**Hand-over after the visit: 2 m FPV flying wing**

The customer sells model aircraft under its own brand, online only. It wants a radio-controlled electric flying wing with live forward video, for hobby pilots who film landscapes. A middle-priced product: cost matters, but a wing that arrives broken costs more. Volume is 8,000 a year.

What they need:

- Nominal span 2 m. Taken apart, everything lies in a carton 1,100 by 800 mm inside. The buyer puts it together with at most one small key.
- At most 2.4 kg ready to fly, without the payload, so that one person can throw it.
- Payload 200 g: the pilot's own action camera, 59 x 41 x 21 mm, looking straight down. Fitting or removing it must not upset the balance.
- Nothing of the aircraft in the forward picture.
- No runway and no wheels: hand launch, and belly landings on grass at up to 10 g. A landing must not break the propeller or scratch the camera's window.
- 5 g in a pull-up, and full control movement at 25 m/s.
- Ten minutes in the air with the payload.
- Pilots already own three-cell 11.1 V packs with EC3 plugs, 2.4 GHz handsets and 5.8 GHz analogue goggles. Up to 440 W for launch and climb.
- If the radio signal is lost, the motor stops. A motor fault must not take the steering with it.
- Dry-weather flying only.

Returns are the sore point. Their last aircraft came back for crushed noses, snapped propellers and wings broken in the post. Whatever breaks first must be sold as a spare and change with ordinary hand tools. Beginners also return aircraft that they cannot balance, so the right balance point must be easy to find.

Processes and suppliers are open.

**Design reasoning**

**What the throw and the landing ask for**

With 2.4 kg as the ceiling, I aim for 1,899 g. My estimate with thin foam mouldings is nearer 2,170 g, so I size for that plus the 200 g camera: 2.37 kg, or 23 N. On about 0.67 m² of wing at a lift coefficient of 0.7, that flies at √(2 × 23 / (1.225 × 0.67 × 0.7)) = 9 m/s, which a throw and the motor can reach together. But the propeller follows the throwing hand and reaches 139.5 − 57 = 82.5 mm below the belly, so running in the throw it could cut hand or forearm. The receiver therefore holds the motor off, whatever the throttle says, until 0.3 s after the end of a throw, which its accelerometers know as a forward push that adds at least 5 m/s within half a second. Its gyros keep track of which way is down, so that gravity is left out: a wing merely held nose up would otherwise read 9.81 × 0.5 = 4.9 m/s, and a slight lift could start the motor in the hand. The folded blades end 0.46 m behind the front of the grip, so by then, in a level throw, they are at least 5 × 0.3 − 0.46 = 1.04 m past the point where the hand let go, and I allow the following hand 0.5 m. Braking by more than 1 g, as in a swing that is not let go, cancels the start. The hold is set when the pack is plugged in, and again once the wing has lain still for five seconds. This hold isn't in the model yet; the receiver's software must be written and proved before any throw under power.

At 6 m/s the wing carries (6 / 9)² = 44% of its weight, so the wait costs 0.5 × 0.56 × 9.81 × 0.3² = 0.25 m of height and 0.56 × 9.81 × 0.3 = 1.65 m/s of climb. The pilot therefore throws about 16° upward, which gives 6 × sin 16° = 1.65 m/s to spend and still puts the blades 5 × cos 16° × 0.3 − 0.46 = 0.98 m past the point of release. Trial throws, the first without blades, must show that the hold never ends early and that the wing still picks up its 9 m/s.

At 5 g the lift is 116 N. Each panel makes about 40% of it and weighs about 0.46 kg, so 46 − 23 leaves 23 N net, which I round up to 25 N. I place it 480 mm out and 100 mm ahead of the root's trailing edge.

**Where to cut a 2 m wing**

Two halves split on the centreline would be simplest, but each is about 995 by 1,036 mm and misses the 800 mm carton. So I make a centre body 256 mm wide at the roots, two panels, two plug-on winglets, and two fins that the panels hold against the body. A panel with its elevon and tip tongue measures 806 by 691 mm. The body is 926 mm long with its propeller folded.

Two 8 x 6 mm carbon tubes cross the body, 276 and 109 mm ahead of the trailing edge. The lift acts beside the rear one, so I let that tube carry everything: 25 N × 381 mm = 9,525 N mm on a section modulus of 34.4 mm³, or 277 MPa. The tube supplier must confirm that with margin. In each panel the joiners slide into carbon sleeves, and two nylon plates tie those to a slanting spar that runs out to 840 mm.

One M3 screw from below locks each root, and a thumb screw holds each winglet. A 2 mm key is the whole tool kit.

**Skin and skeleton**

A laminated shell would be stiffer, but hand lay-up does not suit 8,000 aircraft a year. I choose moulded foam, which should take a knock in the post. A closed hollow shape cannot leave its core, so the body is two halves glued on the chord plane and each panel has a glued lower cover. Skins are 3.3 to 3.9 mm over most of the wing and lower body. The foam is solid where tubes and fittings bear, and 12 mm thick in the belly under the battery.

Small fittings are injection-moulded: most in ABS, the heavily loaded ones in glass-filled nylon. Most serve both sides of the aircraft, while wing foam and fairings need left and right tools.

**A propeller that survives the grass**

A propeller in front would fill the picture, so it pushes from the tail. The shaft runs 57 mm above the ground and the blades reach 139.5 mm, so a fixed propeller would strike the ground unless it happened to stop nearly level. The blades therefore fold aft onto the spinner once the controller brakes the motor.

The motor turns 1,300 rpm/V, which is 7.3 mN m per ampere: 0.29 N m at 40 A, for 11.1 × 40 = 444 W. It is rated for 0.22 N m continuously, so full power is for launch and climb. It drives the 279 x 127 mm propeller directly, on two ball bearings. I expect about 20 N of static thrust.

In a dive the propeller may reach 15,200 rpm. A 5.3 g blade with its centre 62 mm out then pulls 0.0053 × 0.062 × 1,592² = 830 N. A 4 mm shoulder screw in double shear sees 33 MPa; bending governs, at 415 × 3.8 / 6.28 = 250 MPa, well inside class 12.9. In the nylon hub the boss and walls stand as high as the ears, so the two pulls meet straight across. I estimate 40 MPa there, still to be tested.

A slit aluminium collet grips the plain 5 mm shaft, and an aluminium cone takes the nut's load off the plastic.

**Elevons**

Servos in the body would need long, springy linkages, so each sits in the panel just ahead of its elevon, under a fairing. I put the hinge moment at 25 m/s and full throw at 100 N mm. The horn gives a lever of about 13.5 mm against the servo's 9 mm arm, so the servo works at roughly 67 N mm. It is rated for 100 and stalls at 200.

The hinge is PET film, 0.1 mm thick over a 2 mm gap. At 22° it bends to a radius of 5.2 mm, a strain of 0.05 / 5.2 = 1%. On a swept hinge the elevon's ends swing sideways by up to 2.3 mm, so each has a 3 mm gap.

**Balance, the thing beginners get wrong**

I estimate the neutral point at 152 mm ahead of the trailing edge and balance at 184 mm, about a tenth of the mean chord ahead of it. Two moulded bumps under the belly mark the place for two fingertips. The hollow foam still leaves the wing tail-heavy, so six steel plates of 11.3 g ride in the nose. A heavier pack or camera can replace them.

The action camera sits at 205 mm, almost over the balance point: 0.2 × (205 − 184) / 2.37 = 1.8 mm of shift. It looks out through a port in the belly, whose push-in ABS cover comes out for filming. The camera's own window then sits about 15 mm above the belly's skin.

**Power, signals and air**

The pack is 3,200 mAh. Using 80% of it in ten minutes allows a mean of 15 A. It lies well forward on a strapped tray, under a hatch with a front tongue, two pairs of magnets and a sprung latch.

The controller limits the bridges to 40 A behind a 60 A fuse. The steering supply branches off ahead of that fuse through its own 5 A fuse, so a shorted motor stage leaves the elevons alive once the 60 A fuse has blown. How far the pack's voltage dips until then must still be worked out. Power leads run down the right of the bay and the receiver's two antennas sit on the left, at right angles to each other. Servo leads part at the root and again beside the servo. Flush inlets feed air to the controller and motor, and two ducts in the nose cool the video transmitter.

**Building it and mending it**

Tray, sockets, electronics and the motor on its mount go into the open lower body. The upper body closes over them, then the nose frame goes on. Collet, cone, hub and blades follow, and the motor cover comes last so that a spanner still reaches the collet. Panels are closed round their spars before the elevons and servos go on.

The owner changes the nose with two M2 screws, and a blade with one shoulder screw and nut after taking off the spinner. Panels and winglets are spares too. Servos and fairings are held by a contact glue that peels.

**Check against the brief**

- Span: met, 1,989 mm.
- Carton: met, by the sizes above.
- Arriving unbroken: not shown; the padding has to be designed and packed wings drop-tested.
- One key: met.
- Mass under 2.4 kg: about 2.17 kg estimated against my aim of 1,899 g; to be weighed.
- Payload: met; the foam seat, 58.5 x 40.5 mm, grips the camera, and the shift is 1.8 mm of the 32 mm to the neutral point.
- Clear forward picture: met; the lens barrel ends level with the nose's tip, and nothing stands ahead of it.
- Hand launch: to be tested; the motor is to be held off until the propeller is about 1 m past the point of release, and thrust is a little below the loaded weight.
- 10 g landing, propeller and window: to be tested.
- 5 g: to be tested on a loaded wing.
- Control at 25 m/s: torque suffices on my estimate; to be tested in flight.
- Ten minutes: to be tested.
- 11.1 V, EC3, 440 W: met, as a peak.
- Handset and goggles: met for the bands; pairing to be tested.
- Signal loss and motor fault: provided for; to be tested.
- Spares and hand tools: provided for nose, blades, panels and winglets; the landing tests must show that the glued body doesn't break first.
- Balance point: marked; to be confirmed in flight.
- Cost: not costed; tools and parts need pricing at 8,000 a year before release.

The weak spots are my own trades. Launch trim uses about 10 of the 20 degrees of elevon; whether the rest is enough stays open, and if not, the elevons must grow. The nose carries 68 g of dead steel. Nothing is sealed, which is acceptable only because this is a dry-weather aircraft.

design.py (build123d, millimetres) builds the pieces and their assembly, and ends with product, the parts list, where each made piece names the folder of its shop programs. Its other words: bodies: what moves as one, the first standing still; joins: how the copies of a body hold; joints: a tree, each at 0 in the pose drawn; holds_by: the pair that keeps a setting, or hand, or load; stops: copies that meet at the end of a range; loops: pins that close a linkage; springs: their two ends; cables: drawn only; order: each copy with the way it comes from, and how far; show: about six seconds of the product at work; yearly: how many are made in a year; spec: the ratings, loads, sizes and flows of such a product; drives: what moves each axis; tools: tool points with their payload; balances: it walks, flies, swims or balances. Part 1 of 3:

FILE: design.py
"""A 2 m swept flying wing for FPV: hollow foam on carbon tubes, two elevons and a folding pusher propeller.

x runs to the right wing, y forward from the trailing edge at the fins, z up from the chord plane.
"""

import math
from bisect import bisect
from functools import cache

from build123d import *


BELLY = 47  # chord plane above the floor
SEAM = 0.2  # between foam mouldings
FOAM_GRIP = 0.25  # foam gives this much at each face of what it grips

# Wing
ROOT_X, TIP_X, ROOT_CHORD, SWEEP = 128, 890, 440, 33
LAND = 3  # thickness of every trailing edge
TRAILING = [(0, -150), (30, -108), (37, -82), (49, -55), (68, -30), (93, -12), (117, -2), (ROOT_X, 0), (170, -2), (260, -20), (350, -52), (440, -87), (TIP_X, -264), (1000, -307)]  # x, y
STRAKE = [(0, 640), (50, 590), (58, 548), (62, 522), (67, 501), (75, 483), (86, 469), (100, 458)]  # the leading edge runs into the nose: x, y
WING = [(0, 36, 20, 0), (ROOT_X, 34, 19, 0), (350, 26, 15, 0), (515, 22, 13, 0), (TIP_X, 14, 9, 3), (1000, 12, 8, 3)]  # x, height, depth, rise of the trailing edge
FLARE = [(ROOT_X, 388), (158, 446)]  # the body keeps the corner of the leading edge
WING_SKIN, RIB, COVER_SKIN, COVER_RIB = 3.3, 3.2, 3.8, 4.2
BAND = [(100, 36), (200, 30), (470, -63), (497, -26), (515, -30), (900, -192), (900, -73), (100, 440)]  # outline of the lower cover
RIB_X = (205, 294, 397, 510, 765)
TONGUE_X, TONGUE_Y, TONGUE_Z = 108, (150, 375), (-9, 14)
TUBE_D, TUBE_BORE, SLEEVE_D, SLEEVE_BORE = 8, 6, 9, 8.1
FRONT_TUBE_Y, FRONT_TUBE_X, REAR_TUBE_Y, REAR_TUBE_X = 276, 292, 109, 395
SPAR = ((131, 259.6), (840, -100))
BED_W, BEDS = 15, ((FRONT_TUBE_Y, ROOT_X, 178), (FRONT_TUBE_Y, 274, 294), (REAR_TUBE_Y, ROOT_X, 178))  # solid foam where the sleeves bear: y, from x, to x
TIE_R, TIE_T, TIE_PITCH, TIES = 7, 3, 17.5, ((133.5, FRONT_TUBE_Y, -1), (393.9, REAR_TUBE_Y, 1))  # plates that tie the spar to both sleeves: x, y, the spar's side
LEAD_Y, LEAD_Z = 132, 7
LEAD_WAY = [(520, 0), (300, 68), (215, LEAD_Y), (190, LEAD_Y)]
SERVO_PLUG, SERVO_SOCKET, SOCKET_DEEP = (2.5, 7.8, 14), (4.3, 9.8, 17), 8
ROOT_PLUG_AT, WING_PLUG_AT = (108.5, LEAD_Y, SERVO_SOCKET[0] / 2), (612, -56, SERVO_SOCKET[0] / 2)  # the servo lead parts at the root and at the servo
LOCK_X, LOCK_Y = 116, 207
VANE_PITCH, VANE_HIGH, VANE_THICK = 15, 3.5, 3.4
UPPER_VANES, LOWER_VANES = range(425, 880, VANE_PITCH), range(505, 885, VANE_PITCH)

# Elevon and linkage
HINGE_IN, HINGE_OUT, HINGE_Z, HINGE_SLOPE = (515, -54), (TIP_X, -212), 7.9, 6
HINGE_GAP, STRIP_W, STRIP_L, STRIP_T = 2, 16, 390, 0.1  # the film is strained 1% at full throw
ELEVON_END, ELEVON_BEVEL, THROW, SERVO_THROW = 3, 26, (-20, 22), 32  # on the swept hinge the elevon's ends swing sideways into their gaps
LINK_X, BALL_D, BALL_L, LINK_L = 672, 5, 6.6, 16
SERVO_X, SERVO_Y, SERVO_Z = 637, -50, 4
ARM_L, SERVO_ARM = 13, 9  # the link sits in the arm's inner hole
SERVO_CASE = (24, 23, 12)
HORN_Y, HORN_Z, HORN_BASE, HORN_T, HORN_FOOT, HORN_SCREW_X, PLATE_Z = -142, 5.2, 14, 2.4, 1.6, 4.6, -4.6
HORN_PLATE_T, HORN_POST_D = 1.8, 4.7  # the plate's posts reach the horn's sole
HORN_HOLES = ((16, 18.3), (14, 13.8))  # ahead of the foot's middle, above its sole
FAIRING_AT, FAIRING_SLOPE, FAIRING_WALL = (670.5, -101, 9.3), 4.5, 1.1
FAIRING_FLANGE = [(-15, 0), (15, 0), (15, 98), (-15, 98), (-15, 72), (-39, 72), (-39, 25), (-15, 25)]
FAIRING_PLINTH = [(-18, -20), (18, -20), (18, 101), (-18, 101), (-18, 75), (-42, 75), (-42, 22), (-18, 22)]  # solid foam under the fairing
SERVO_PLINTH = [(-70, 24), (12, 24), (12, 67), (-38, 67), (-38, 48), (-70, 48)]  # and under the servo and its plug
FAIRING = [(0, 12, 21.5), (18, 12, 20.5), (36, 12, 19.5), (54, 12, 18.3), (68, 11.6, 16), (80, 10, 11.5), (88, 8, 6), (93, 5, 0.6)]  # y, half width, height

# Winglet and fin
BEND_X, BEND_R, LEAN = 927, 40, 15
WINGLET = [(0, -55, -264, 14, 9), (37, -86, -280, 10, 6.5), (89, -143, -308, 5, 4), (140, -186, -328, 3.5, 3), (190, -226, -347, 2.5, 2.5)]  # along the span, leading and trailing edge, height, depth
TIP_LOCK, TIP_TONGUE_X, TIP_TONGUE_W, TIP_TONGUE_T = (902, -140), (852, 914), 44, 2.8
TIP_PADS, SKID_L, SKID_W, SKID_DEEP, SKID_AFT = (-7, 11.5), 62, 11, 11, 20
BUSH_D, BUSH_FLANGE, POST_D, TIP_PLAY = 6, (10, 1.2), 8, 0.15  # the thumb screw clamps the tongue between a bush and the skid's post
NOTCH_X, NOTCH_Y, FIN_STEP_Y, FIN_LEAN = 117, 220, 145, 17
FIN_SHOULDER, FIN_TIP = (2.5, 0.127), ((45, 82), (-45, 77))  # the shoulder's height at y = 0 and its slope; the tip's corners y, z

# Centre body: y, half width of the back, its height, half width of the belly, its depth, fullness
FUSELAGE = [(-260, 20, 20, 22, 12, 0.8), (-108, 29, 29, 29, 17, 0.6), (-48, 37, 38, 36, 21, 0.75), (20, 66, 45, 60, 25, 1.2), (80, 100, 52, 92, 31, 1.55), (160, 116, 61, 118, 39, 1.6), (250, 122, 70, 124, 43, 1.6),
            (330, 120, 76, 122, 45, 1.55), (400, 101, 78, 104, 45, 1.2), (460, 77, 76, 78, 46, 0.8), (520, 62, 68, 62, 46, 0.54), (580, 56, 55, 56, 43, 0.5), (630, 51, 39, 51, 39, 0.5), (680, 46, 24, 46, 30, 0.5), (780, 40, 14, 40, 16, 0.5)]
TAIL_Y, NOSE_Y, THRUST_Z, BODY_SECTIONS = -108, 630, 10, 64
BODY_SKIN, SHOULDER_SKIN, NOSE_SKIN, BELLY_SKIN = 3.9, 5, 6.5, 12  # measured upright; it lands on the thick belly under the battery
KEEL = [(25.5, -112), (27, -85), (38, -52), (52, -10), (68, 40), (84, 82), (98, 96), (170, 96), (170, 640)]  # outline of the lower body
HATCH = [(0, 40), (27, 50), (44, 88), (58, 165), (66, 270), (61, 380), (48, 462), (28, 503), (0, 514)]
HATCH_RIM, LEDGE, LEDGE_T = 9, 6, 4.6
MAGNET_AT, MAGNET_D, MAGNET_T = (58, 232), 5, 2
LATCH_AT, LATCH_SLOPE, LATCH_SIZE, LATCH_TRAVEL = (0, 41.6, 40.8), 7, (11, 28, 7), 4  # the case's sole at the bolt's nose
KEEPER, KEEPER_Y, KEEPER_Z = (14, 12, 1.4), 0.9, 5.8
LENS_X, LENS_Y, LENS_D, LENS_Z = 5, 218, 24, -33
PAYLOAD, PAYLOAD_Y, PAYLOAD_Z = (41, 59), 205, -28  # seat of an action camera, 59 x 41 x 21, that looks down through the lens port
# The wing balances on its marks, a tenth of the mean chord ahead of its neutral point at y = 152; it trims for launch with 10 of its 20 degrees of elevon.
BALANCE_X, BALANCE_Y = 29, 184
GRIP_X, GRIP_Y, GRIP_W, GRIP_L, GRIP_Z = 47, 182, 25, 77, -17
FLOOR_Z, TUNNEL_W, TUNNEL_R = -12, 19, 24.6
TRAY_Y, TRAY_Z, TRAY_SIZE, STRAP_Y, STRAP_W = 432, -26, (62, 140, 1.4), (2, 54), 20
GUIDE_D, GUIDE_L, GUIDES = 11, 12, ((102, FRONT_TUBE_Y), (111, REAR_TUBE_Y))
RECEIVER_AT, CONTROLLER_AT, TRANSMITTER_AT = (0, 81, 0), (0, 12, FLOOR_Z), (0, 580, -23.4)
DIPOLE_ACROSS, DIPOLE_UPRIGHT = (-43, 204, FLOOR_Z), (-55.5, 160, 9)  # square to each other and to the flight path, under the hatch's ledge, between the joiners and across the bay from the power leads
POWER_PLUG_AT, BULLET_Y = (40, 322, -21), -40

# Motor bay
COVER = [(-48, 28.5), (-66, 27.8), (-86, 25.6), (-100, 23.2), (TAIL_Y, 21.4)]  # y, radius
COVER_WALL, FIREWALL_Y, FIREWALL_R, FIREWALL_T = 1.5, -53, 25.3, 2.4
COVER_SCREW, SHELF_W, SHELF_T = (21.8, -64), 5.2, 2.4  # the mount's shelves
CHEEK_X, CHEEK_H, BLADE_X, BLADE_Y = (19.2, 21.4), 26, 33, -22  # the mount is glued by two upright cheeks, each with a blade between the body's halves
TAIL_SEAM = ((30, -60.5), (44, -63))  # across the tail, beside the motor cover
NOSE_SCREW_X, TAB_W, TAB_L, TAB_Z = 44, 14, 12, 37.7


def tan(angle):
    return math.tan(math.radians(angle))


def curve(rows):
    """A smooth function through rows (u, a, b, ...) that never overshoots them."""
    rates = [[(q - p) / (b[0] - a[0]) for p, q in zip(a[1:], b[1:])] for a, b in zip(rows, rows[1:])]
    slopes = [rates[0], *([2 * p * q / (p + q) if p * q > 0 else 0 for p, q in zip(a, b)] for a, b in zip(rates, rates[1:])), rates[-1]]
    knots = [r[0] for r in rows]

    def at(u):
        k = min(max(bisect(knots, u) - 1, 0), len(rows) - 2)
        h = knots[k + 1] - knots[k]
        t = (u - knots[k]) / h
        out = [(1 + 2 * t) * (1 - t) ** 2 * a + t * (1 - t) ** 2 * h * p + t * t * (3 - 2 * t) * b + t * t * (t - 1) * h * q for a, b, p, q in zip(rows[k][1:], rows[k + 1][1:], slopes[k], slopes[k + 1])]
        return out if len(out) > 1 else out[0]

    return at


def steps(first, last, count):
    return [first + (last - first) * k / count for k in range(count + 1)]


def spline(points, closed=False):
    return Edge.make_spline([Vector(p) for p in points], periodic=closed, parameters=list(range(len(points) + closed)))


def block(x, y, z):
    """A box between three pairs of limits."""
    x, y, z = sorted(x), sorted(y), sorted(z)
    return Solid.make_box(x[1] - x[0], y[1] - y[0], z[1] - z[0], Plane((x[0], y[0], z[0])))


def rod(start, end, d, draft=0):
    """A round from start to end, d across at the start, that narrows by draft degrees a side."""
    way = Vector(end) - Vector(start)
    plane = Plane(start, z_dir=way)
    return Solid.make_cone(d / 2, d / 2 - way.length * tan(draft), way.length, plane) if draft else Solid.make_cylinder(d / 2, way.length, plane)


def outline(points, radius=0):
    face = Face(Wire.make_polygon(points))
    return face.fillet_2d(radius, face.vertices()) if radius else face


def column(face, low, high, plane=Plane.XY):
    return Solid.extrude(plane.offset(low) * face, plane.z_dir * (high - low))


def both_sides(points):
    """The whole of a symmetric outline from its right half."""
    return points + [(-x, y) for x, y in points[::-1] if x]


def pair(shape):
    return [shape, shape.mirror(Plane.YZ)]


def lane(points, width):
    """A strip of that width along a line of points."""
    ways = [(Vector(b) - Vector(a)).normalized() for a, b in zip(points, points[1:])]
    sides = [Vector(-(a + b).Y, (a + b).X) * (width / 2 / (1 + a.dot(b))) for a, b in zip(ways[:1] + ways, ways + ways[-1:])]
    return outline([Vector(p) - s for p, s in zip(points, sides)] + [Vector(p) + s for p, s in zip(points, sides)][::-1])


def left_hand(shape):
    with BuildPart() as part:
        mirror(shape, about=Plane.YZ)
    return part.part


def hollowed(form, rooms):
    with BuildPart() as part:
        add(form)
        add(rooms, mode=Mode.SUBTRACT)
    return part.part


# ---- The skin ----

trailing, wing_row, fuselage_row, winglet_row = curve(TRAILING), curve(WING), curve(FUSELAGE), curve(WINGLET)
leading = curve(STRAKE + [(x, ROOT_CHORD - (x - ROOT_X) * tan(SWEEP)) for x in (115, ROOT_X, 1000)])
CHORD_STEPS = [1 - math.cos(a) for a in steps(0, math.pi / 2, 14)]


def thickness(t):
    """The NACA four-digit thickness line, 1 at its highest."""
    return max(2.969 * math.sqrt(t) - 1.26 * t - 3.516 * t**2 + 2.843 * t**3 - 1.036 * t**4, 0)


def foil(t, height, depth, rise):
    """Top and underside of the reflexed section, at that share of its chord."""
    t = min(max(t, 0), 1)
    return height * thickness(t) * (1.03 - 0.4 * t * t) + LAND / 2 * t + rise * t**3, -depth * thickness(t) * (0.82 + 0.5 * t) - LAND / 2 * t + rise * t**3


def foil_wire(place, *row):
    top, underside = ([place(t, foil(t, *row)[side]) for t in CHORD_STEPS] for side in (0, 1))
    return Wire([spline(underside[:0:-1] + top), Edge.make_line(top[-1], underside[-1])])


def wing_z(x, y):
    return foil((leading(x) - y) / (leading(x) - trailing(x)), *wing_row(x))


def body_z(x, y):
    """Top and underside of the centre body, where the fuselage blends into the wing."""
    back, height, belly, depth, full = fuselage_row(y)
    above, below = wing_z(abs(x), y)
    hump = lambda half, high: high * max(1 - (x / half) ** 2, 0) ** full
    return (hump(back, height) ** 3 + above**3) ** (1 / 3), -((hump(belly, depth) ** 3 - below**3) ** (1 / 3))


@cache
def wing_skin():
    return Solid.make_loft([foil_wire(lambda t, z: (x, leading(x) + t * (trailing(x) - leading(x)), z), *wing_row(x)) for x in steps(ROOT_X - 8, TIP_X + 20, 11)])


@cache
def body_skin():
    """Lofted wider and longer than the body, which is trimmed from it."""
    half_width = curve([(-260, 36), (TAIL_Y, 42), (-82, 50), (-55, 66), (-30, 92), (-10, 122), (10, 145), (50, 160), (380, 165), (412, 160)]
                       + [(leading(x), x) for x in (150, ROOT_X, 100, 86, 75, 67, 62)] + [row[:2] for row in FUSELAGE[-4:]])
    fine, run, sections = steps(FUSELAGE[0][0], FUSELAGE[-1][0], 2080), [0], []
    for a, b in zip(fine, fine[1:]):
        run.append(run[-1] + math.hypot(b - a, half_width(b) - half_width(a)))
    for s in steps(0, run[-1] - 0.1, BODY_SECTIONS):
        y = fine[bisect(run, s) - 1]
        half = half_width(y)
        middle = (half**-4 + 80**-4) ** -0.25
        xs = [middle * math.sin(a) + (half - middle) * math.sin(a) ** 5 for a in steps(0, math.pi / 2, 14)[:-1]]
        right = [(x, body_z(x, y)[1]) for x in xs] + [(half, 0)] + [(x, body_z(x, y)[0]) for x in xs[::-1]]
        sections.append(Wire([spline([(x, y, z) for x, z in both_sides(right)], closed=True)]))
    return Solid.make_loft(sections)


def under_skin(skin, plan, wall):
    """Cells of that plan from the chord plane to a wall's thickness inside the skin: upward, or downward if the wall is negative."""
    reach = (-1, 100) if wall > 0 else (-100, 1)
    with BuildPart() as cells:
        add([column(face, *reach) for face in plan.faces()])
        add(Pos(0, 0, -wall) * skin, mode=Mode.INTERSECT)
    return list(cells.solids())


# ---- Wing panel, lower cover and elevon ----

HINGE_WAY = (Vector(HINGE_OUT) - Vector(HINGE_IN)).normalized()
HINGE_L = (Vector(HINGE_OUT) - Vector(HINGE_IN)).length
HINGE = Plane((*HINGE_IN, HINGE_Z), x_dir=HINGE_WAY, z_dir=(0, 0, 1)).location
STRIP_AT = HINGE * Pos(HINGE_L / 2, 0, 0) * Rot(HINGE_SLOPE, 0, 0)
FAIRING_PLACE = Pos(FAIRING_AT) * Rot(FAIRING_SLOPE, 0, 0)
HORN_X = LINK_X + BALL_L / 2 + HORN_T / 2
SERVO_SPAN = (SERVO_Y - 17, SERVO_Y + 6)


def hinge_y(x):
    return HINGE_IN[1] + (x - HINGE_IN[0]) * HINGE_WAY.Y / HINGE_WAY.X


def strip_seat():
    return STRIP_AT * block((-STRIP_L / 2 - 0.5, STRIP_L / 2 + 0.5), (-STRIP_W / 2 - 0.2, STRIP_W / 2 + 0.2), (-STRIP_T / 2, 5))


def root_tongue():
    return block((TONGUE_X, ROOT_X + 2), TONGUE_Y, TONGUE_Z)


def vortex_generators():
    """Ramps behind the leading edge on top, and low arcs ahead of the elevon underneath."""
    ramp = column(outline([(7, -2), (7, 0.8), (2, VANE_HIGH), (-7, VANE_HIGH - 0.5), (-7, -2)]), -VANE_THICK / 2, VANE_THICK / 2, Plane.YZ)
    arc = column(Face(Wire([Edge.make_three_point_arc((-8, 1.5), (0, 0.5 - VANE_HIGH), (8, 1.5)), Edge.make_line((8, 1.5), (-8, 1.5))])), -2, 2, Plane.YZ)
    upper = [(x, leading(x) + 0.2 * (trailing(x) - leading(x))) for x in UPPER_VANES]
    lower = [(x, hinge_y(x) + 13) for x in LOWER_VANES]
    return [Pos(x, y, wing_z(x, y)[0]) * Rot(0, 0, 20) * ramp for x, y in upper] + [Pos(x, y, wing_z(x, y)[1]) * Rot(0, 0, 20) * arc for x, y in lower]


@cache
def wing_form():
    gap = HINGE_GAP / 2 / HINGE_WAY.X
    plan = [(ROOT_X + SEAM, -20), (HINGE_IN[0], -200), (HINGE_IN[0], HINGE_IN[1] + gap), (TIP_X, HINGE_OUT[1] + gap), (TIP_X, 446), *((x + SEAM, y) for x, y in FLARE[::-1])]
    with BuildPart() as wing:
        add(wing_skin())
        add(column(outline(plan), -50, 50), mode=Mode.INTERSECT)
        add(root_tongue())
    return wing.part


def wing_cells(rib, plinth):
    """Bays between the ribs and the webs that carry spar and sleeves."""
    with BuildSketch() as plan:
        add(outline([(ROOT_X + 4, 37.6), (200.6, 33.5), (468.8, -58.8), (495.5, -22.2), (515, -26.5), (TIP_X - 4, -182.5), (TIP_X - 4, -68.5), (150, 403), (ROOT_X + 4, 385)]))
        for x in RIB_X:
            add(lane([(x, -300), (x, 500)], rib), mode=Mode.SUBTRACT)
        add(lane([(ROOT_X, 261), (TIP_X, -125.5)], rib), mode=Mode.SUBTRACT)
        for y, x in ((FRONT_TUBE_Y, RIB_X[1]), (REAR_TUBE_Y, RIB_X[2])):
            add(lane([(ROOT_X, y), (x, y)], rib), mode=Mode.SUBTRACT)
        for y, start, end in BEDS:
            add(lane([(start, y), (end, y)], BED_W), mode=Mode.SUBTRACT)
        with Locations(FAIRING_AT[:2]):
            add(outline(plinth), mode=Mode.SUBTRACT)
        add(lane([(ROOT_X, LOCK_Y), (152, LOCK_Y)], 22), mode=Mode.SUBTRACT)
        add(lane([(TIP_TONGUE_X[0] - 4, TIP_LOCK[1]), (TIP_X, TIP_LOCK[1])], TIP_TONGUE_W + 7), mode=Mode.SUBTRACT)
    return Sketch([face for face in plan.faces() if face.area > 400])


def wing_channels():
    """Half-round beds of spar and sleeves, and the slots of their ties."""
    reach = BED_W / 2 + 0.1
    slots = [block((x - TIE_T / 2 - 0.1, x + TIE_T / 2 + 0.1), (y - side * reach, y + side * (TIE_PITCH + 1.5 + reach)), (-TIE_R - 0.2, TIE_R + 0.2)) for x, y, side in TIES]
    return [rod((*SPAR[0], 0), (*SPAR[1], 0), TUBE_D + 0.1), rod((100, FRONT_TUBE_Y, 0), (FRONT_TUBE_X + 0.3, FRONT_TUBE_Y, 0), SLEEVE_D + 0.1),
            rod((100, REAR_TUBE_Y, 0), (REAR_TUBE_X + 0.3, REAR_TUBE_Y, 0), SLEEVE_D + 0.1), *slots]


def tongue_cells(z, wall):
    return [block((TONGUE_X + wall, ROOT_X - 2), y, z) for y in ((TONGUE_Y[0] + wall + 0.8, 195), (219, 268), (284, TONGUE_Y[1] - wall - 0.8))]


def servo_pocket():
    x, (rear, front), sole = SERVO_X, SERVO_SPAN, SERVO_Z - SERVO_CASE[2] / 2
    plan = [(x - 0.1, rear - 0.1), (x + 17, rear - 0.1), (x + 17, rear - 5), (x + 21, rear - 5), (x + 21, rear - 0.1), (LINK_X + 6, rear - 0.1), (LINK_X + 6, front + 5), (x + 17, front + 5), (x + 17, front + 0.1), (x - 0.1, front + 0.1)]
    return column(outline(plan), sole, 30)


@cache
def panel_form():
    with BuildPart() as panel:
        add(wing_form())
        add(vortex_generators())
        add(column(outline(BAND), -40, 0), mode=Mode.SUBTRACT)
        add([strip_seat(), FAIRING_PLACE * column(fairing_flange(0.2), 0, 10), servo_pocket()], mode=Mode.SUBTRACT)
        add(block((LINK_X - 3, LINK_X + 3), (SERVO_SPAN[0] - 18, SERVO_Y), (9.5, 30)), mode=Mode.SUBTRACT)  # room for the link
    return panel.part


@cache
def panel_rooms():
    lead = [column(lane(LEAD_WAY[:2], 5), -1, 8), column(lane(LEAD_WAY[1:], 9), -1, LEAD_Z + 4)]
    lead.append(block((ROOT_X - 2, ROOT_X + 6), (LEAD_Y - 2.5, LEAD_Y + 2.5), (-1, 4.2)))  # too narrow for the plug to fall in
    lead.append(block((WING_PLUG_AT[0] - 16, SERVO_X + 3), (WING_PLUG_AT[1] - 5.5, WING_PLUG_AT[1] + 5.5), (-1, 7)))  # a lifted servo draws its plug and socket out here
    seats = [block((TONGUE_X + 1.9, 148.1), (LOCK_Y - 8.1, LOCK_Y + 8.1), (-1, 1.6)), block((TIP_TONGUE_X[0] - 0.1, TIP_X + 2), tip_tongue_span(0.1), (-1, TIP_TONGUE_T))]
    return under_skin(wing_skin(), wing_cells(RIB, FAIRING_PLINTH), WING_SKIN) + tongue_cells((-1, TONGUE_Z[1] - RIB), RIB) + wing_channels() + lead + seats


def tip_tongue_span(play=0):
    return TIP_LOCK[1] - TIP_TONGUE_W / 2 - play, TIP_LOCK[1] + TIP_TONGUE_W / 2 + play


@cache
def make_right_panel():
    return hollowed(panel_form(), panel_rooms())


def make_left_panel():
    return left_hand(make_right_panel())


@cache
def wing_cover_form():
    inset = [(x, y + way * SEAM) for (x, y), way in zip(BAND, [1] * (len(BAND) - 2) + [-1, -1])]
    with BuildPart() as cover:
        add(wing_form())
        add(column(outline(inset), -40, 0), mode=Mode.INTERSECT)
    return cover.part


@cache
def wing_cover_rooms():
    lug = rod((LOCK_X, LOCK_Y, -12), (LOCK_X, LOCK_Y, 1), 8.2)
    return under_skin(wing_skin(), wing_cells(COVER_RIB, SERVO_PLINTH), -COVER_SKIN) + tongue_cells((TONGUE_Z[0] + COVER_RIB, 1), COVER_RIB) + wing_channels() + [lug, servo_pocket()]


@cache
def make_right_wing_cover():
    return hollowed(wing_cover_form(), wing_cover_rooms())


def make_left_wing_cover():
    return left_hand(make_right_wing_cover())


@cache
def make_right_elevon():
    nose = -HINGE_GAP / 2
    with BuildPart() as elevon:
        add(wing_skin())
        add(block((HINGE_IN[0] + ELEVON_END, TIP_X - ELEVON_END), (-300, 0), (-30, 30)), mode=Mode.INTERSECT)
        side = outline([(nose, 10), (-90, 10), (-90, -30), (nose - 28 * tan(ELEVON_BEVEL), -30), (nose, -2)])
        add(HINGE * column(side, -60, HINGE_L + 60, Plane.YZ), mode=Mode.INTERSECT)
        add(strip_seat(), mode=Mode.SUBTRACT)
        with Locations((HORN_X, HORN_Y)):
            for z in ((HORN_Z + FOAM_GRIP, 20), (-20, PLATE_Z - FOAM_GRIP)):
                add(block(*[(-HORN_BASE / 2 - 0.3, HORN_BASE / 2 + 0.3)] * 2, z), mode=Mode.SUBTRACT)
            with GridLocations(2 * HORN_SCREW_X, 0, 2, 1):
                Cylinder(HORN_POST_D / 2, 30, mode=Mode.SUBTRACT)
    return elevon.part


def make_left_elevon():
    return left_hand(make_right_elevon())


# ---- Winglet and fin ----

def winglet_frame(s):
    """The point of the winglet's chord surface at s along its span, and the way to its top side."""
    turn = min(max(s - (BEND_X - TIP_X), 0) / BEND_R, math.radians(90 - LEAN))
    rest = s - (BEND_X - TIP_X) - turn * BEND_R
    return Vector(BEND_X + BEND_R * math.sin(turn) + rest * math.cos(turn), 0, BEND_R * (1 - math.cos(turn)) + rest * math.sin(turn)), Vector(-math.sin(turn), 0, math.cos(turn))


def winglet_rise(s):
    return wing_row(TIP_X)[2] * max(1 - s / 90, 0)


@cache
def winglet_form():
    sections = []
    for s in steps(SEAM, WINGLET[-1][0], 12):
        front, rear, height, depth = winglet_row(s)
        spot, up = winglet_frame(s)
        sections.append(foil_wire(lambda t, z: spot + up * z + Vector(0, front + t * (rear - front), 0), height, depth, winglet_rise(s)))
    with BuildPart() as winglet:
        add(Solid.make_loft(sections))
        with Locations(TIP_LOCK):
            add([rod((0, 0, TIP_PADS[1] - BUSH_FLANGE[1]), (0, 0, 30), BUSH_FLANGE[0] + SEAM), rod((0, 0, 1), (0, 0, 30), BUSH_D + 0.1)], mode=Mode.SUBTRACT)
            add([rod((0, 0, -30), (0, 0, 1), POST_D + 0.1), column(skid_plan(SEAM), -30, TIP_PADS[0])], mode=Mode.SUBTRACT)
    return winglet.part


def winglet_slot():
    return block((TIP_X - 5, TIP_TONGUE_X[1] + 0.3), tip_tongue_span(0.1), (-0.05, TIP_TONGUE_T + 0.05))


@cache
def make_right_winglet():
    return hollowed(winglet_form(), [winglet_slot()])


def make_left_winglet():
    return left_hand(make_right_winglet())


FIN_X = (NOTCH_X + ROOT_X) / 2


def fin_shoulder(y):
    return FIN_SHOULDER[0] + FIN_SHOULDER[1] * y


def fin_x(y, z):
    return FIN_X + (z - fin_shoulder(y)) * tan(FIN_LEAN)


def fin_section(front, rear, half):
    """A symmetric section between two corners (y, z) of the leaning blade."""
    spots = [(front[0] + t * (rear[0] - front[0]), front[1] + t * (rear[1] - front[1]), half * thickness(t) + LAND / 2 * math.sqrt(t)) for t in CHORD_STEPS]
    outer, inner = ([(fin_x(y, z) + side * h, y, z) for y, z, h in spots] for side in (1, -1))
    return Wire([spline(inner[:0:-1] + outer), Edge.make_line(outer[-1], inner[-1])])


@cache
def make_right_fin():
    front, step, over_tongue = NOTCH_Y - SEAM, FIN_STEP_Y - SEAM, TONGUE_Z[1] + SEAM
    with BuildPart() as fin:
        with BuildSketch(Plane.YZ.offset(NOTCH_X + SEAM)):  # the rib that fills the body's notch
            with BuildLine():
                sole = Spline([(y, wing_z(FIN_X, y)[1]) for y in steps(-1, step, 6)])
                Polyline(sole @ 1, (step, over_tongue), (front, over_tongue), (front, fin_shoulder(front)), (-1, fin_shoulder(-1)), sole @ 0)
            make_face()
            with Locations((REAR_TUBE_Y, 0)):
                Circle(TUBE_D / 2 + 0.05, mode=Mode.SUBTRACT)
            with Locations((LEAD_Y + 6, 3)):  # the servo's lead is laid in from the front
                RectangleRounded(22, 7, 2, mode=Mode.SUBTRACT)
        extrude(amount=ROOT_X - NOTCH_X - SEAM)
        root = [(y, fin_shoulder(y) - 0.5) for y in (front - 2, -0.5)]
        add(Solid.make_loft([fin_section(*root, 4), fin_section(*FIN_TIP, 2.2)], ruled=True))
    return fin.part


def make_left_fin():
    return left_hand(make_right_fin())


# ---- Centre body and hatch ----

LATCH_PLACE = Pos(LATCH_AT) * Rot(LATCH_SLOPE, 0, 0) * Rot(0, 0, 180)  # on the hatch's tail; the bolt shoots along y


def hatch_plan(inset):
    ring = [Vector(p) for p in both_sides(HATCH)]
    ways = [((b - p).normalized() + (p - a).normalized()).normalized() for a, p, b in zip(ring[-1:] + ring, ring, ring[1:] + ring[:1])]
    return Face(Wire([Edge.make_spline([p + Vector(-w.Y, w.X) * inset for p, w in zip(ring, ways)], periodic=True)]))


seat_z = curve([(y, body_z(x, y)[0] - HATCH_RIM) for x, y in HATCH])


def seat_side(shift, far):
    """All that lies between the hatch's seat, raised by shift, and the height far."""
    line = [(y, seat_z(min(max(y, HATCH[0][1]), HATCH[-1][1])) + shift) for y in steps(-50, 580, 18)]
    return column(Face(Wire([spline(line), *Wire.make_polygon([line[-1], (line[-1][0], far), (line[0][0], far), line[0]], close=False).edges()])), -130, 130, Plane.YZ)


def magnet_places(z):
    return [(side * MAGNET_AT[0], MAGNET_AT[1], seat_z(MAGNET_AT[1]) + z) for side in (1, -1)]


@cache
def body_form():
    with BuildSketch() as plan:
        with BuildLine():
            edge = Spline([(x, y) for x, y in TRAILING if 0 < x <= NOTCH_X])
            Polyline(edge @ 1, (NOTCH_X, FIN_STEP_Y), (ROOT_X, FIN_STEP_Y), *FLARE, (FLARE[1][0], NOSE_Y), (0, NOSE_Y))
            Line((0, TAIL_Y), edge @ 0)
            mirror(about=Plane.YZ)
        make_face()
    with BuildPart() as body:
        add(body_skin())
        add(column(plan.face(), -100, 100), mode=Mode.INTERSECT)
    return body.part


def keel(inset):
    return column(outline(both_sides([(x - inset, y + inset) for x, y in KEEL])), -100, 0)


def motor_trough():
    wall = [(0, -49), (FIREWALL_R + 0.1, -49), (FIREWALL_R + 0.1, -60), (20.5, -98), (20.5, -115), (0, -115)]
    return wall, Pos(0, 0, THRUST_Z) * Solid.revolve(outline(wall), 360, Axis.Y)


def joint_rooms():
    """Beds in the glue face of both body halves: wing tongues, tubes, tube guides, the mount's cheeks and blades, the way to the camera and the nose frame's bosses."""
    rooms = [rod((-140, y, 0), (140, y, 0), TUBE_D + 0.2) for y in (FRONT_TUBE_Y, REAR_TUBE_Y)]
    rooms += pair(block((TONGUE_X - SEAM, 145), (TONGUE_Y[0] - SEAM, TONGUE_Y[1] + SEAM), (TONGUE_Z[0] - SEAM, TONGUE_Z[1] + SEAM)))
    for x, y in GUIDES:
        rooms += pair(rod((x - GUIDE_L - 0.1, y, 0), (x + 0.1, y, 0), GUIDE_D + 0.1)) + pair(rod((x - 1.6, y, 0), (x + 0.1, y, 0), GUIDE_D + 3.2))
    rooms += pair(block((TUNNEL_W - 1, BLADE_X + 0.1), (FIREWALL_Y - 0.1, BLADE_Y + 0.1), (-1.1, 1.1)))
    rooms += pair(block((TUNNEL_W - 2, CHEEK_X[1] + 0.05), (FIREWALL_Y, BLADE_Y + 0.1), (THRUST_Z - CHEEK_H / 2 - 0.1, THRUST_Z + CHEEK_H / 2 + 0.1)))
    rooms.append(block((-17, 17), (NOSE_Y - 20, NOSE_Y + 2), (-22, 22)))
    return rooms + pair(rod((NOSE_SCREW_X, NOSE_Y - 9, 0), (NOSE_SCREW_X, NOSE_Y + 2, 0), 6.4))


@cache
def body_cells():
    """Bays between the equipment bay and the wing roots."""
    with BuildSketch() as plan:
        for points in ([(29.2, 5), (51, 5), (64, 42), (80, 84), (94.5, 98), (94.5, 120), (103.6, 120), (103.6, 265), (40, 265), (40, 70), (29.2, 70)], [(40, 287), (103.6, 287), (103.6, 379.4), (123.8, 379.4), (123.8, 421), (72, 455), (40, 455)]):
            add(pair(outline(points)))
        add(hatch_plan(-BODY_SKIN), mode=Mode.SUBTRACT)
    return plan.sketch


def nose_cell():
    return outline(both_sides([(46, 526), (44, 580), (40, NOSE_Y - 15)]))


@cache
def upper_body_form():
    width, length, _ = KEEPER
    trough = motor_trough()[0]
    with BuildPart() as body:
        add(body_form())
        add(keel(0), mode=Mode.SUBTRACT)
        add(pair(block((NOTCH_X, 150), (FIN_STEP_Y - 5, NOTCH_Y), (-0.5, 60))), mode=Mode.SUBTRACT)
        add(column(hatch_plan(0), 0, 120) & seat_side(0, 130), mode=Mode.SUBTRACT)
        add([rod(spot, Vector(spot) + (0, 0, 5), MAGNET_D + 0.1) for spot in magnet_places(-MAGNET_T)], mode=Mode.SUBTRACT)
        with Locations(LATCH_PLACE):  # the keeper's seat, over a pocket for the bolt's nose
            add([block((-width / 2 - 0.1, width / 2 + 0.1), (-2, KEEPER_Y + length + 0.1), (KEEPER_Z, 20)), block((-3.6, 3.6), (-2, LATCH_TRAVEL + 0.2), (1.6, 20))], mode=Mode.SUBTRACT)
        add(block((-TAB_W / 2 - SEAM, TAB_W / 2 + SEAM), (NOSE_Y - TAB_L + 1.5, NOSE_Y + 1), (TAB_Z - 1, 60)), mode=Mode.SUBTRACT)
        # seat of the motor cover, the open motor bay, and slots for the mount's gussets
        add(block((-40, 40), (COVER[0][0] + SEAM, -115), (THRUST_Z, 60)), mode=Mode.SUBTRACT)
        add(column(outline(both_sides(trough[1:-1])), -0.5, 60), mode=Mode.SUBTRACT)
        add(pair(block((TUNNEL_W, BLADE_X + 0.1), (FIREWALL_Y - 0.1, FIREWALL_Y + FIREWALL_T + 0.1), (-0.5, 4.6))), mode=Mode.SUBTRACT)
        # flush cooling inlet
        ramp = column(outline([(-19, 41.5), (-50, 32.5), (-50, 50), (-19, 50)]), -10, 10, Plane.YZ)
        add(ramp & column(outline(both_sides([(8, -50), (3.5, -19)])), 0, 60), mode=Mode.SUBTRACT)
        add(pair(tail_seam()), mode=Mode.SUBTRACT)
    return body.part


def tail_seam():
    start, end = (Vector(point) for point in TAIL_SEAM)
    spots = [start + (end - start) * t for t in steps(0, 1, 6)]
    floor = [(p.X, p.Y - 0.4, body_z(p.X, p.Y)[0] - 0.8) for p in spots]
    return Solid.extrude(Face(Wire([spline(floor), *Wire.make_polygon([floor[-1], (*floor[-1][:2], 30), (*floor[0][:2], 30), floor[0]], close=False).edges()])), (0, 0.8, 0))


@cache
def upper_body_rooms():
    with BuildSketch() as bay:
        add(hatch_plan(0.4))
        with Locations((DIPOLE_UPRIGHT[0] - 5, DIPOLE_UPRIGHT[1])):  # a flat for the antenna
            Rectangle(10, 10, mode=Mode.SUBTRACT)
        with Locations([spot[:2] for spot in magnet_places(0)]):
            Circle(6.5, mode=Mode.SUBTRACT)
    with BuildSketch() as opening:
        add(hatch_plan(LEDGE))
        with Locations([spot[:2] for spot in magnet_places(0)]):
            Circle(6.2, mode=Mode.SUBTRACT)
    with BuildSketch() as tunnel:
        with Locations((0, THRUST_Z)):
            Circle(TUNNEL_R)
        add(outline([(-TUNNEL_R, -1), (TUNNEL_R, -1), (TUNNEL_R, THRUST_Z), (-TUNNEL_R, THRUST_Z)]))
        add(outline([(-30, -1), (30, -1), (30, 29), (-30, 29)]), mode=Mode.INTERSECT)
    rooms = [column(bay.face(), -1, 100) & seat_side(-LEDGE_T, -10), column(opening.face(), -1, 90), column(tunnel.face(), -62, -BLADE_Y, Plane.XZ)]
    rooms.append(column(tunnel.face(), -BLADE_Y - 1, 51, Plane.XZ) & block((-CHEEK_X[0], CHEEK_X[0]), (-60, 0), (-5, 40)))  # between the mount's cheeks
    rooms += [block((-14, 14), (495, 530), (-1, seat_z(HATCH[-1][1]) - 0.8)), block((-30, 30), (490, 530), (-1, 42))]  # the hatch's tongue, and the way to the nose
    rooms += pair(block((50, 64), (LEAD_Y - 4.5, LEAD_Y + 4.5), (-1, LEAD_Z + 4)))  # the servo's extension lead, and the seat of its socket
    rooms += pair(block((98, 120), (LEAD_Y - SERVO_SOCKET[1] / 2 - 0.1, LEAD_Y + SERVO_SOCKET[1] / 2 + 0.1), (-1, SERVO_SOCKET[0] + 0.1)))
    return rooms + joint_rooms() + under_skin(body_skin(), body_cells(), SHOULDER_SKIN) + under_skin(body_skin(), nose_cell(), NOSE_SKIN)


def make_upper_body():
    return hollowed(upper_body_form(), upper_body_rooms())


@cache
def lower_body_form():
    with BuildPart() as skid:
        with BuildSketch(Plane.YZ):
            Polygon((-5, -8), (-104, -8), (-100, -26.5), (-74, -26.5), (-5, -21), align=None)
        extrude(amount=6.5, both=True)
        fillet([e for e in skid.edges() if e.center().Z < -17 and abs(e.center().X) > 6 and e.length > 15], 3)
    with BuildPart() as hood:
        with BuildSketch(Plane.XY.offset(-35)):
            with Locations((0, 82)):
                RectangleRounded(28, 26, 8)
        extrude(amount=14)
        fillet(hood.faces().sort_by(Axis.Z)[0].edges(), 4)
    with BuildPart() as grip:
        with BuildSketch(Plane.XY.offset(-60)):
            with Locations((GRIP_X, GRIP_Y)):
                RectangleRounded(GRIP_W, GRIP_L, 10)
        extrude(amount=60 + GRIP_Z)
        fillet(grip.faces().sort_by(Axis.Z)[-1].edges(), 7)
    with BuildPart() as body:
        add(body_form())
        add(keel(SEAM), mode=Mode.INTERSECT)
        add([skid.part, hood.part])
        with Locations([(x, BALANCE_Y, body_z(x, BALANCE_Y)[1] + 0.8) for x in (-BALANCE_X, BALANCE_X)]):
            Sphere(2.5, rotation=(90, 0, 0))
        add(pair(grip.part), mode=Mode.SUBTRACT)
        add([rod((LENS_X, LENS_Y, LENS_Z), (LENS_X, LENS_Y, -55), 31, -24), rod((LENS_X, LENS_Y, -50), (LENS_X, LENS_Y, -25), LENS_D)], mode=Mode.SUBTRACT)
        add(pair(rod((LOCK_X, LOCK_Y, -30), (LOCK_X, LOCK_Y, -5), 10.6)), mode=Mode.SUBTRACT)
        # flush inlet for the controller's cooling air
        ramp = column(outline([(158, -40), (110, -27), (110, FLOOR_Z + 1), (97, FLOOR_Z + 1), (97, -50), (158, -50)]), -20, 20, Plane.YZ)
        add(ramp & column(outline(both_sides([(14, 96), (5.5, 159)])), -60, 0), mode=Mode.SUBTRACT)
    return body.part


@cache
def lower_body_rooms():
    rail = TRAY_SIZE[0] / 2 - 3
    half, rear, front = PAYLOAD[0] / 2 - FOAM_GRIP, PAYLOAD_Y - PAYLOAD[1] / 2 + FOAM_GRIP, PAYLOAD_Y + PAYLOAD[1] / 2 - FOAM_GRIP
    cradle = [lane([(0, start), (0, end)], 2 * rail + 8) for start, end in ((rear - 4, rear + 4), (LENS_Y - 23, LENS_Y + 24))]
    landing = lane([(0, FRONT_TUBE_Y), (0, 520)], 2 * rail)
    with BuildSketch() as deep:  # down to the belly's skin, between the rails and ribs
        add(hatch_plan(0.4))
        add([lane([(0, 0), (0, 70)], 200), lane([(0, 0), (0, 160)], 50)], mode=Mode.SUBTRACT)
        add(pair(lane([(rail, 240), (rail, 510)], COVER_RIB)), mode=Mode.SUBTRACT)
        add([lane([(-80, y), (80, y)], COVER_RIB) for y in (FRONT_TUBE_Y, 368, 460)], mode=Mode.SUBTRACT)
        with Locations((GRIP_X, GRIP_Y), (-GRIP_X, GRIP_Y)):
            RectangleRounded(GRIP_W + 8, GRIP_L + 8, 5, mode=Mode.SUBTRACT)
        add(cradle, mode=Mode.SUBTRACT)
        add(lane([(POWER_PLUG_AT[0], POWER_PLUG_AT[1] - 13), (POWER_PLUG_AT[0], POWER_PLUG_AT[1] + 16)], 7), mode=Mode.SUBTRACT)
    with BuildSketch() as belly:
        add(deep.sketch)
        add(landing, mode=Mode.INTERSECT)
    with BuildSketch() as bays:
        add(deep.sketch)
        add(landing, mode=Mode.SUBTRACT)
    with BuildSketch() as sides:
        add(body_cells())
        with Locations((GRIP_X, GRIP_Y), (-GRIP_X, GRIP_Y)):
            RectangleRounded(GRIP_W + 8, GRIP_L + 8, 5, mode=Mode.SUBTRACT)
    with BuildSketch() as nose:
        add(nose_cell())
        add(lane([(0, 520), (0, TRANSMITTER_AT[1] + 15)], 22), mode=Mode.SUBTRACT)  # a keel that carries the battery's nose and the transmitter
    with BuildPart() as shallow:  # down to the floors of the bay
        add(column(hatch_plan(0.8), FLOOR_Z, 1))
        add(column(hatch_plan(0.8), TRAY_Z, 1) & block((-90, 90), (290, 520), (-50, 5)))
        add(block((-rail - 3.3, rail + 3.3), (TRAY_Y, TRAY_Y + TRAY_SIZE[1] / 2 + 0.3), (TRAY_Z, 1)))
        add([block((-TUNNEL_W, TUNNEL_W), (-51, 54), (FLOOR_Z, 1)), block((-25, 25), (130, 262), (PAYLOAD_Z, 1)), block((-25, 25), (495, 600), (TRANSMITTER_AT[2], 1))])
        add([column(face, -50, FLOOR_Z) for face in cradle], mode=Mode.SUBTRACT)
        add(block((-half, half), (rear, front), (PAYLOAD_Z, 1)))
        add(block((-12, 12), (RECEIVER_AT[1] - 15, RECEIVER_AT[1] + 15), (-50, 5)), mode=Mode.SUBTRACT)
        add(pair(block((rail - 2.5, rail + 2.5), (FRONT_TUBE_Y - 8, FRONT_TUBE_Y + 8), (-50, 5))), mode=Mode.SUBTRACT)
        add(Pos(POWER_PLUG_AT) * block((-4, 4), (-15, 17), (-20, 0)), mode=Mode.SUBTRACT)
    outlets = pair(column(outline([(11, 1), (11, -11.5), (20, -5.5), (20, 1)]), 62, 115, Plane.XZ))
    sockets = pair(rod((LOCK_X, LOCK_Y, TONGUE_Z[0] - SEAM - 1.4), (LOCK_X, LOCK_Y, 0), 15.2))
    rooms = [*shallow.solids(), motor_trough()[1] & block((-40, 40), (-120, 0), (-40, 1)), *outlets, *sockets, *pair(rod((*COVER_SCREW, -25), (*COVER_SCREW, 1), 5)), *joint_rooms()]
    return rooms + [cell for plan, wall in ((bays, BODY_SKIN), (belly, BELLY_SKIN), (sides, BODY_SKIN), (nose, NOSE_SKIN)) for cell in under_skin(body_skin(), plan.sketch, -wall)]


def make_lower_body():
    return hollowed(lower_body_form(), lower_body_rooms())


def hatch_tongue():
    seat = seat_z(HATCH[-1][1])
    return column(outline([(500, seat + 3), (500, seat - 5), (521, seat - 5), (521, seat - 1.6), (518, seat - 1), (511, seat - 1), (511, seat + 3)]), -12, 12, Plane.YZ)


@cache
def hatch_form():
    width, length, _ = LATCH_SIZE
    with BuildPart() as hatch:
        add(body_skin())
        add(column(hatch_plan(0.4), 0, 120) & seat_side(0.05, 130), mode=Mode.INTERSECT)
        add(hatch_tongue())
        add(block((-width / 2 - 0.1, width / 2 + 0.1), (0, LATCH_AT[1] + length), (0, 80)) & LATCH_PLACE * block((-20, 20), (-60, 20), (0, 30)), mode=Mode.SUBTRACT)  # the latch's seat
    return hatch.part


@cache
def hatch_rooms():
    with BuildSketch() as plan:
        add(hatch_plan(LEDGE))
        add([lane([(0, 498), (0, 520)], 80), lane([(0, 0), (0, HATCH[0][1] + 10)], 80), lane([(0, 0), (0, LATCH_AT[1] + LATCH_SIZE[1] + 4.4)], LATCH_SIZE[0] + 9)], mode=Mode.SUBTRACT)
        with Locations([spot[:2] for spot in magnet_places(0)]):
            Circle(6.2, mode=Mode.SUBTRACT)
    return under_skin(body_skin(), plan.sketch, BODY_SKIN + 0.2) + [rod(spot, Vector(spot) + (0, 0, 3.05 + MAGNET_T), MAGNET_D + 0.1) for spot in magnet_places(-3)]


def make_hatch():
    return hollowed(hatch_form(), hatch_rooms())


def fairing_flange(play=0):
    with BuildSketch() as flange:
        add(outline(FAIRING_FLANGE, 4))
        if play:
            offset(amount=play)
    return flange.face()


def skid_plan(play=0):
    with BuildSketch() as plan:
        with Locations((0, -SKID_AFT)):
            SlotOverall(SKID_L + 2 * play, SKID_W + 2 * play, rotation=90)
    return plan.face()


# ---- Wing fittings ----

def drafted(face, start, end, plane=Plane.XY, draft=0.6):
    """A plan of lines and arcs raised from start to end, narrowing by its draft."""
    with BuildPart() as part:
        extrude(plane.offset(start) * face, amount=abs(end - start), dir=plane.z_dir * (1 if end > start else -1), taper=draft)
    return part.part


def make_root_lug():
    with BuildPart() as lug:
        with BuildSketch():
            with Locations((13, 0)):
                RectangleRounded(38, 16, 3)
            with Locations((16, 0), (25, 0)):
                Circle(2.5, mode=Mode.SUBTRACT)  # keys for the glue
        extrude(amount=1.6)
        add(rod((0, 0, 0), (0, 0, TONGUE_Z[0] - SEAM), 8, 0.6))
        add([rod((0, 0, -10), (0, 0, -4), 4), rod((0, 0, -4), (0, 0, 2), 3.4)], mode=Mode.SUBTRACT)  # for an M3 insert
    return lug.part

def make_spar_tie():
    """The sleeve runs square through its hole, and the spar aslant through its slot."""
    with BuildPart() as tie:
        with BuildSketch(Plane.XY.offset(-TIE_T / 2)):
            with Locations((0, (TIE_PITCH + 1.5) / 2)):
                SlotCenterToCenter(TIE_PITCH + 1.5, 2 * TIE_R, rotation=90)
            Circle(SLEEVE_D / 2 + 0.05, mode=Mode.SUBTRACT)
            with Locations((0, TIE_PITCH)):
                SlotCenterToCenter(3, TUBE_D + 0.1, rotation=90, mode=Mode.SUBTRACT)
        extrude(amount=TIE_T)
    return tie.part


def make_lock_socket():
    with BuildPart() as socket:
        with BuildSketch(Plane.XZ):
            Polygon((1.7, 0), (7.5, 0), (7.5, -1.4), (5.25, -1.4), (5.15, -7.6), (3.8, -7.6), (3.7, -1.4), (1.7, -1.4), align=None)
        revolve(axis=Axis.Z)
    return socket.part


def make_tube_guide():
    bore = TUBE_D / 2 + 0.08
    with BuildPart() as guide:
        with BuildSketch(Plane.XZ):
            Polygon((bore + 0.5, 0), (GUIDE_D / 2 + 1.5, 0), (GUIDE_D / 2 + 1.5, 1.5), (GUIDE_D / 2, 1.5), (GUIDE_D / 2 - 0.12, GUIDE_L), (bore, GUIDE_L), (bore + 0.12, 0.5), align=None)
        revolve(axis=Axis.Z)
    return guide.part


def make_tip_tongue():
    rear, front = (x - TIP_LOCK[0] for x in TIP_TONGUE_X)
    with BuildPart() as tongue:
        with BuildSketch():
            with Locations(((rear + front) / 2, 0)):
                RectangleRounded(front - rear, TIP_TONGUE_W, 6)
            Circle(1.7, mode=Mode.SUBTRACT)
            with Locations((-32, -10), (-32, 10)):
                SlotOverall(24, 10, mode=Mode.SUBTRACT)  # keys for the glue
        extrude(amount=TIP_TONGUE_T)
        chamfer(tongue.faces().sort_by(Axis.Z)[-1].outer_wire().edges(), 0.6)
    return tongue.part


def skid_room():
    top, floor = -TIP_PLAY - TIP_PADS[0], 1.8 - SKID_DEEP
    with BuildPart() as cells:
        add(drafted(skid_plan(-1.5), 0.2, floor, draft=11))
        add(rod((0, 0, 0.2), (0, 0, floor), POST_D + 0.3, -0.6), mode=Mode.SUBTRACT)
    return [*cells.solids(), rod((0, 0, top), (0, 0, top - 4.5), 4), rod((0, 0, top - 4.5), (0, 0, floor), 3.6, 0.55)]  # for an M3 insert


def make_tip_skid():
    with BuildPart() as skid:
        add(drafted(skid_plan(), 0, -SKID_DEEP, draft=12))
        fillet(skid.faces().sort_by(Axis.Z)[0].edges(), 2)
        add(rod((0, 0, 0), (0, 0, -TIP_PLAY - TIP_PADS[0]), POST_D, 0.6))
        add(skid_room(), mode=Mode.SUBTRACT)
    return skid.part


def make_tip_bush():
    (flange, thick), sole = BUSH_FLANGE, TIP_TONGUE_T + TIP_PLAY - TIP_PADS[1]
    with BuildPart() as bush:
        with BuildSketch(Plane.XZ):
            Polygon((1.75, 0), (flange / 2, 0), (flange / 2, -thick), (BUSH_D / 2, -thick), (BUSH_D / 2 - 0.1, sole), (1.65, sole), align=None)
        revolve(axis=Axis.Z)
    return bush.part


def arch(y, half, high, foot):
    """A section of the fairing's tunnel, full at the top and leaning in at the sides."""
    spots = [(half * (1 - 0.16 * math.sin(a) ** 0.62) * math.copysign(abs(math.cos(a)) ** 0.62, math.cos(a)), y, foot + (high - foot) * math.sin(a) ** 0.62) for a in map(math.radians, (5, 18, 38, 62, 80, 90, 100, 118, 142, 162, 175))]
    return Wire([Edge.make_spline([(half, y, foot), *spots, (-half, y, foot)]), Edge.make_line((-half, y, foot), (half, y, foot))])


@cache
def fairing_form():
    with BuildPart() as fairing:
        extrude(fairing_flange(), amount=FAIRING_WALL, dir=(0, 0, 1))
        add(Solid.make_loft([arch(y, half, high, 0.2) for y, half, high in FAIRING]))
    return fairing.part


def fairing_room():
    w = FAIRING_WALL
    rows = [(y - w * (1 if y == 0 else min(y / 80, 1) ** 3), half - w + 0.08, high - w * 1.1) for y, half, high in FAIRING[:-1]] + [(FAIRING[-1][0] - 1.6, FAIRING[-1][1] - w, -0.4)]
    return Solid.make_loft([arch(y, half, high, -0.8) for y, half, high in rows])


def make_right_fairing():
    return hollowed(fairing_form(), [fairing_room()])


def make_left_fairing():
    return left_hand(make_right_fairing())


def make_hinge_strip():
    with BuildPart() as strip:
        with BuildSketch(Plane.XY.offset(-STRIP_T / 2)):
            RectangleRounded(STRIP_L, STRIP_W, 1)
        extrude(amount=STRIP_T)
    return strip.part


def make_horn():
    (ahead, high), half = HORN_HOLES[0], HORN_BASE / 2
    with BuildPart() as horn:
        with BuildSketch(Plane.YZ):
            with BuildLine():
                tip = ThreePointArc((ahead + 2.4, high - 1.8), (ahead + 1.8, high + 2.4), (ahead - 2.1, high + 2.1))
                Polyline(tip @ 1, (1 - half, 3), (1 - half, 0.5), (half - 0.5, 0.5), (half - 0.5, HORN_FOOT + 1), (ahead + 1, high - 6), tip @ 0)
            make_face()
            with Locations(*HORN_HOLES):
                Circle(1.05, mode=Mode.SUBTRACT)
        extrude(amount=HORN_T / 2, both=True)
        for side in (1, -1):
            add(drafted(outline([(-half, 0), (half, 0), (half, HORN_FOOT + 0.05), (-half, HORN_FOOT + 0.05)]), 0, side * half, Plane.YZ))
        add([rod((x, 0, -1), (x, 0, 3), 2.3) for x in (-HORN_SCREW_X, HORN_SCREW_X)], mode=Mode.SUBTRACT)
    return horn.part


def make_horn_plate():
    with BuildPart() as plate:
        with BuildSketch():
            RectangleRounded(HORN_BASE, HORN_BASE, 2)
        extrude(amount=-HORN_PLATE_T)
        for x in (-HORN_SCREW_X, HORN_SCREW_X):
            add(rod((x, 0, 0), (x, 0, HORN_Z - PLATE_Z), HORN_POST_D, 0.6))
            add(rod((x, 0, HORN_Z - PLATE_Z), (x, 0, -HORN_PLATE_T), 1.9, 0.55), mode=Mode.SUBTRACT)
    return plate.part


ARM_BALL = Vector(LINK_X, SERVO_Y, SERVO_Z + SERVO_ARM)
HORN_BALL = Vector(LINK_X, HORN_Y + HORN_HOLES[0][0], HORN_Z + HORN_HOLES[0][1])
ROD_D, ROD_THREAD, ROD_SET = 2, 10, 8  # the rod ends that far from each ball
ROD_L = round((HORN_BALL - ARM_BALL).length - 2 * ROD_SET, 1)


def make_pushrod():
    with BuildPart() as pushrod:
        Cylinder(ROD_D / 2, ROD_L, align=(Align.CENTER, Align.CENTER, Align.MIN))
        chamfer(pushrod.edges().filter_by(GeomType.CIRCLE), 0.3)
    return pushrod.part


def make_ball_link():
    with BuildPart() as link:
        Cylinder(4, 2.6, rotation=(0, 90, 0))
        add([rod((0, 0, 3), (0, 0, 7), 2.4, -11), rod((0, 0, 7), (0, 0, LINK_L), 4)])
        Sphere(BALL_D / 2 + 0.03, mode=Mode.SUBTRACT)
        add(rod((0, 0, ROD_SET - 1.5), (0, 0, LINK_L), ROD_D), mode=Mode.SUBTRACT)
    return link.part


def make_link_ball():
    with BuildPart() as ball:
        Sphere(BALL_D / 2)
        Cylinder(1.5, BALL_L)
        Cylinder(1.03, BALL_L, mode=Mode.SUBTRACT)
    return ball.part


def make_servo_case():
    """The output lies along x; the case's sole is at x = 0."""
    deep, _, thick = SERVO_CASE
    rear, front = (y - SERVO_Y for y in SERVO_SPAN)
    with BuildPart() as case:
        add(column(outline([(rear, -thick / 2), (front, -thick / 2), (front, thick / 2), (rear, thick / 2)], 1), 0, deep, Plane.YZ))
        add(block((18, 20), (rear - 4.5, front + 4.5), (-thick / 2, thick / 2)))
        add([rod((deep, 0, 0), (deep + 3, 0, 0), 11), rod((deep, -7, 0), (deep + 2, -7, 0), 6)])
        add([rod((17, y, 0), (21, y, 0), 2) for y in (rear - 2.3, front + 2.3)] + [rod((deep - 4, 0, 0), (deep + 3, 0, 0), 4.9)], mode=Mode.SUBTRACT)
    return case.part


def make_servo_output():
    """Shaft, arm and arm screw; the arm's outer face is at x = 0."""
    with BuildPart() as output:
        with BuildSketch(Plane.YZ):
            Polygon((-3.4, 0), (3.4, 0), (2.4, ARM_L), (-2.4, ARM_L), align=None)
            with Locations((0, ARM_L)):
                Circle(2.5)
            with Locations((0, ARM_L), (0, SERVO_ARM)):
                Circle(1.03, mode=Mode.SUBTRACT)
        extrude(amount=-2)
        shaft_end = SERVO_X + SERVO_CASE[0] - 3.95 - (LINK_X - BALL_L / 2)
        add([rod((-4.2, 0, 0), (0, 0, 0), 7.4), rod((shaft_end, 0, 0), (-4, 0, 0), 4.8), rod((0, 0, 0), (1.3, 0, 0), 4, 20)])
    return output.part


# ---- Motor and propeller: z runs aft along the shaft ----

PLATE_T, PLATE_R, PLATE_ARM = 1.5, 21, 8
MOTOR_HOLES = [(r * math.cos(math.radians(a)), r * math.sin(math.radians(a))) for r, a in ((9.5, 45), (12.5, 135), (9.5, 225), (12.5, 315))]  # M3 at 19 and 25, under the plate's arms
VENT_D, VENT_R = 6.5, 11.75  # the motor draws its air between the arms
MOTOR_D, MOTOR_L, SHAFT_D, SHAFT_OUT, BEARINGS = 35, 38, 5, 20, (2, 25)
HUB_Y, HUB_D, HUB_T, HUB_BOSS, BOSS_D = -109.5, 40, 2, 15, 17  # boss and walls stand as high as the ears, and carry the blades' pull straight across
PIVOT_X, PIVOT_Z, ROOT_W, ROOT_PLAY, EAR_T, EAR_R, EAR_FOOT, STOP_X = 22, 10.5, 8, 0.15, 3.3, 5, 19.7, 17.4
PIVOT_D, PIVOT_L, PIVOT_THREAD = 4, 15, 5  # each blade swings on a screw's ground shoulder
EAR_Y = ROOT_W / 2 + ROOT_PLAY + EAR_T + 0.03  # the ears' outer faces at the pivots
PROP_D, PROP_PITCH, PROP_TURN = 279, 127, 3
FOLD, FOLD_SHUT = 28, 96
STEM_D, STEM_END, TAPER_START, COLLET_D, COLLET_FLATS, CONE_L, CONE_D = 8, HUB_BOSS + 12, -12, 10.2, 9, 8, 16
COLLET_START = HUB_Y - (FIREWALL_Y - PLATE_T - MOTOR_L)  # its mouth stops on the rotor's shoulder, which keeps the hub 1.5 behind the tail
SPIGOT_D, SPIGOT_FLATS = 12, 10.5  # the cone's spigot drives the hub by two flats, and takes the nut's load off the plastic
SPINNER = [(19.7, HUB_T), (19.4, 13), (17.6, 26), (13.6, 39), (9, 52), (7.1, 58), (5.2, 64)]  # radius, z
SPINNER_WALL, SPINNER_SEAT, SPINNER_SLOT_Z, SPINNER_BAND = 1.3, 41, 30, 7.5
SPINNER_SLOT = [(9.4, 1), (15, 2.4), (22, 2.4)]  # radius, half width
SHANK_FROM, SHANK_TO, SHANK_NARROWS = (1.7, 4.3), (16, 0.4), 10  # a wedge leads the blade's eye into it: x, z
# along the blade from its pivot: leading edge, trailing edge, thickness
BLADE = [(2, 3.2, -3.2, 5), (8, 4.6, -5, 4.4), (16, 8.6, -10, 3.4), (32, 10.5, -12.3, 2.8), (63, 8.4, -11.2, 2.2), (92, 2.8, -10.3, 1.6), (108, -3.2, -10.6, 1.2), (PROP_D / 2 - PIVOT_X, -8.4, -11, 1)]


def plate_holes():
    return [(loc.position.X, loc.position.Y) for loc in PolarLocations(PLATE_R, 4, 45).local_locations]
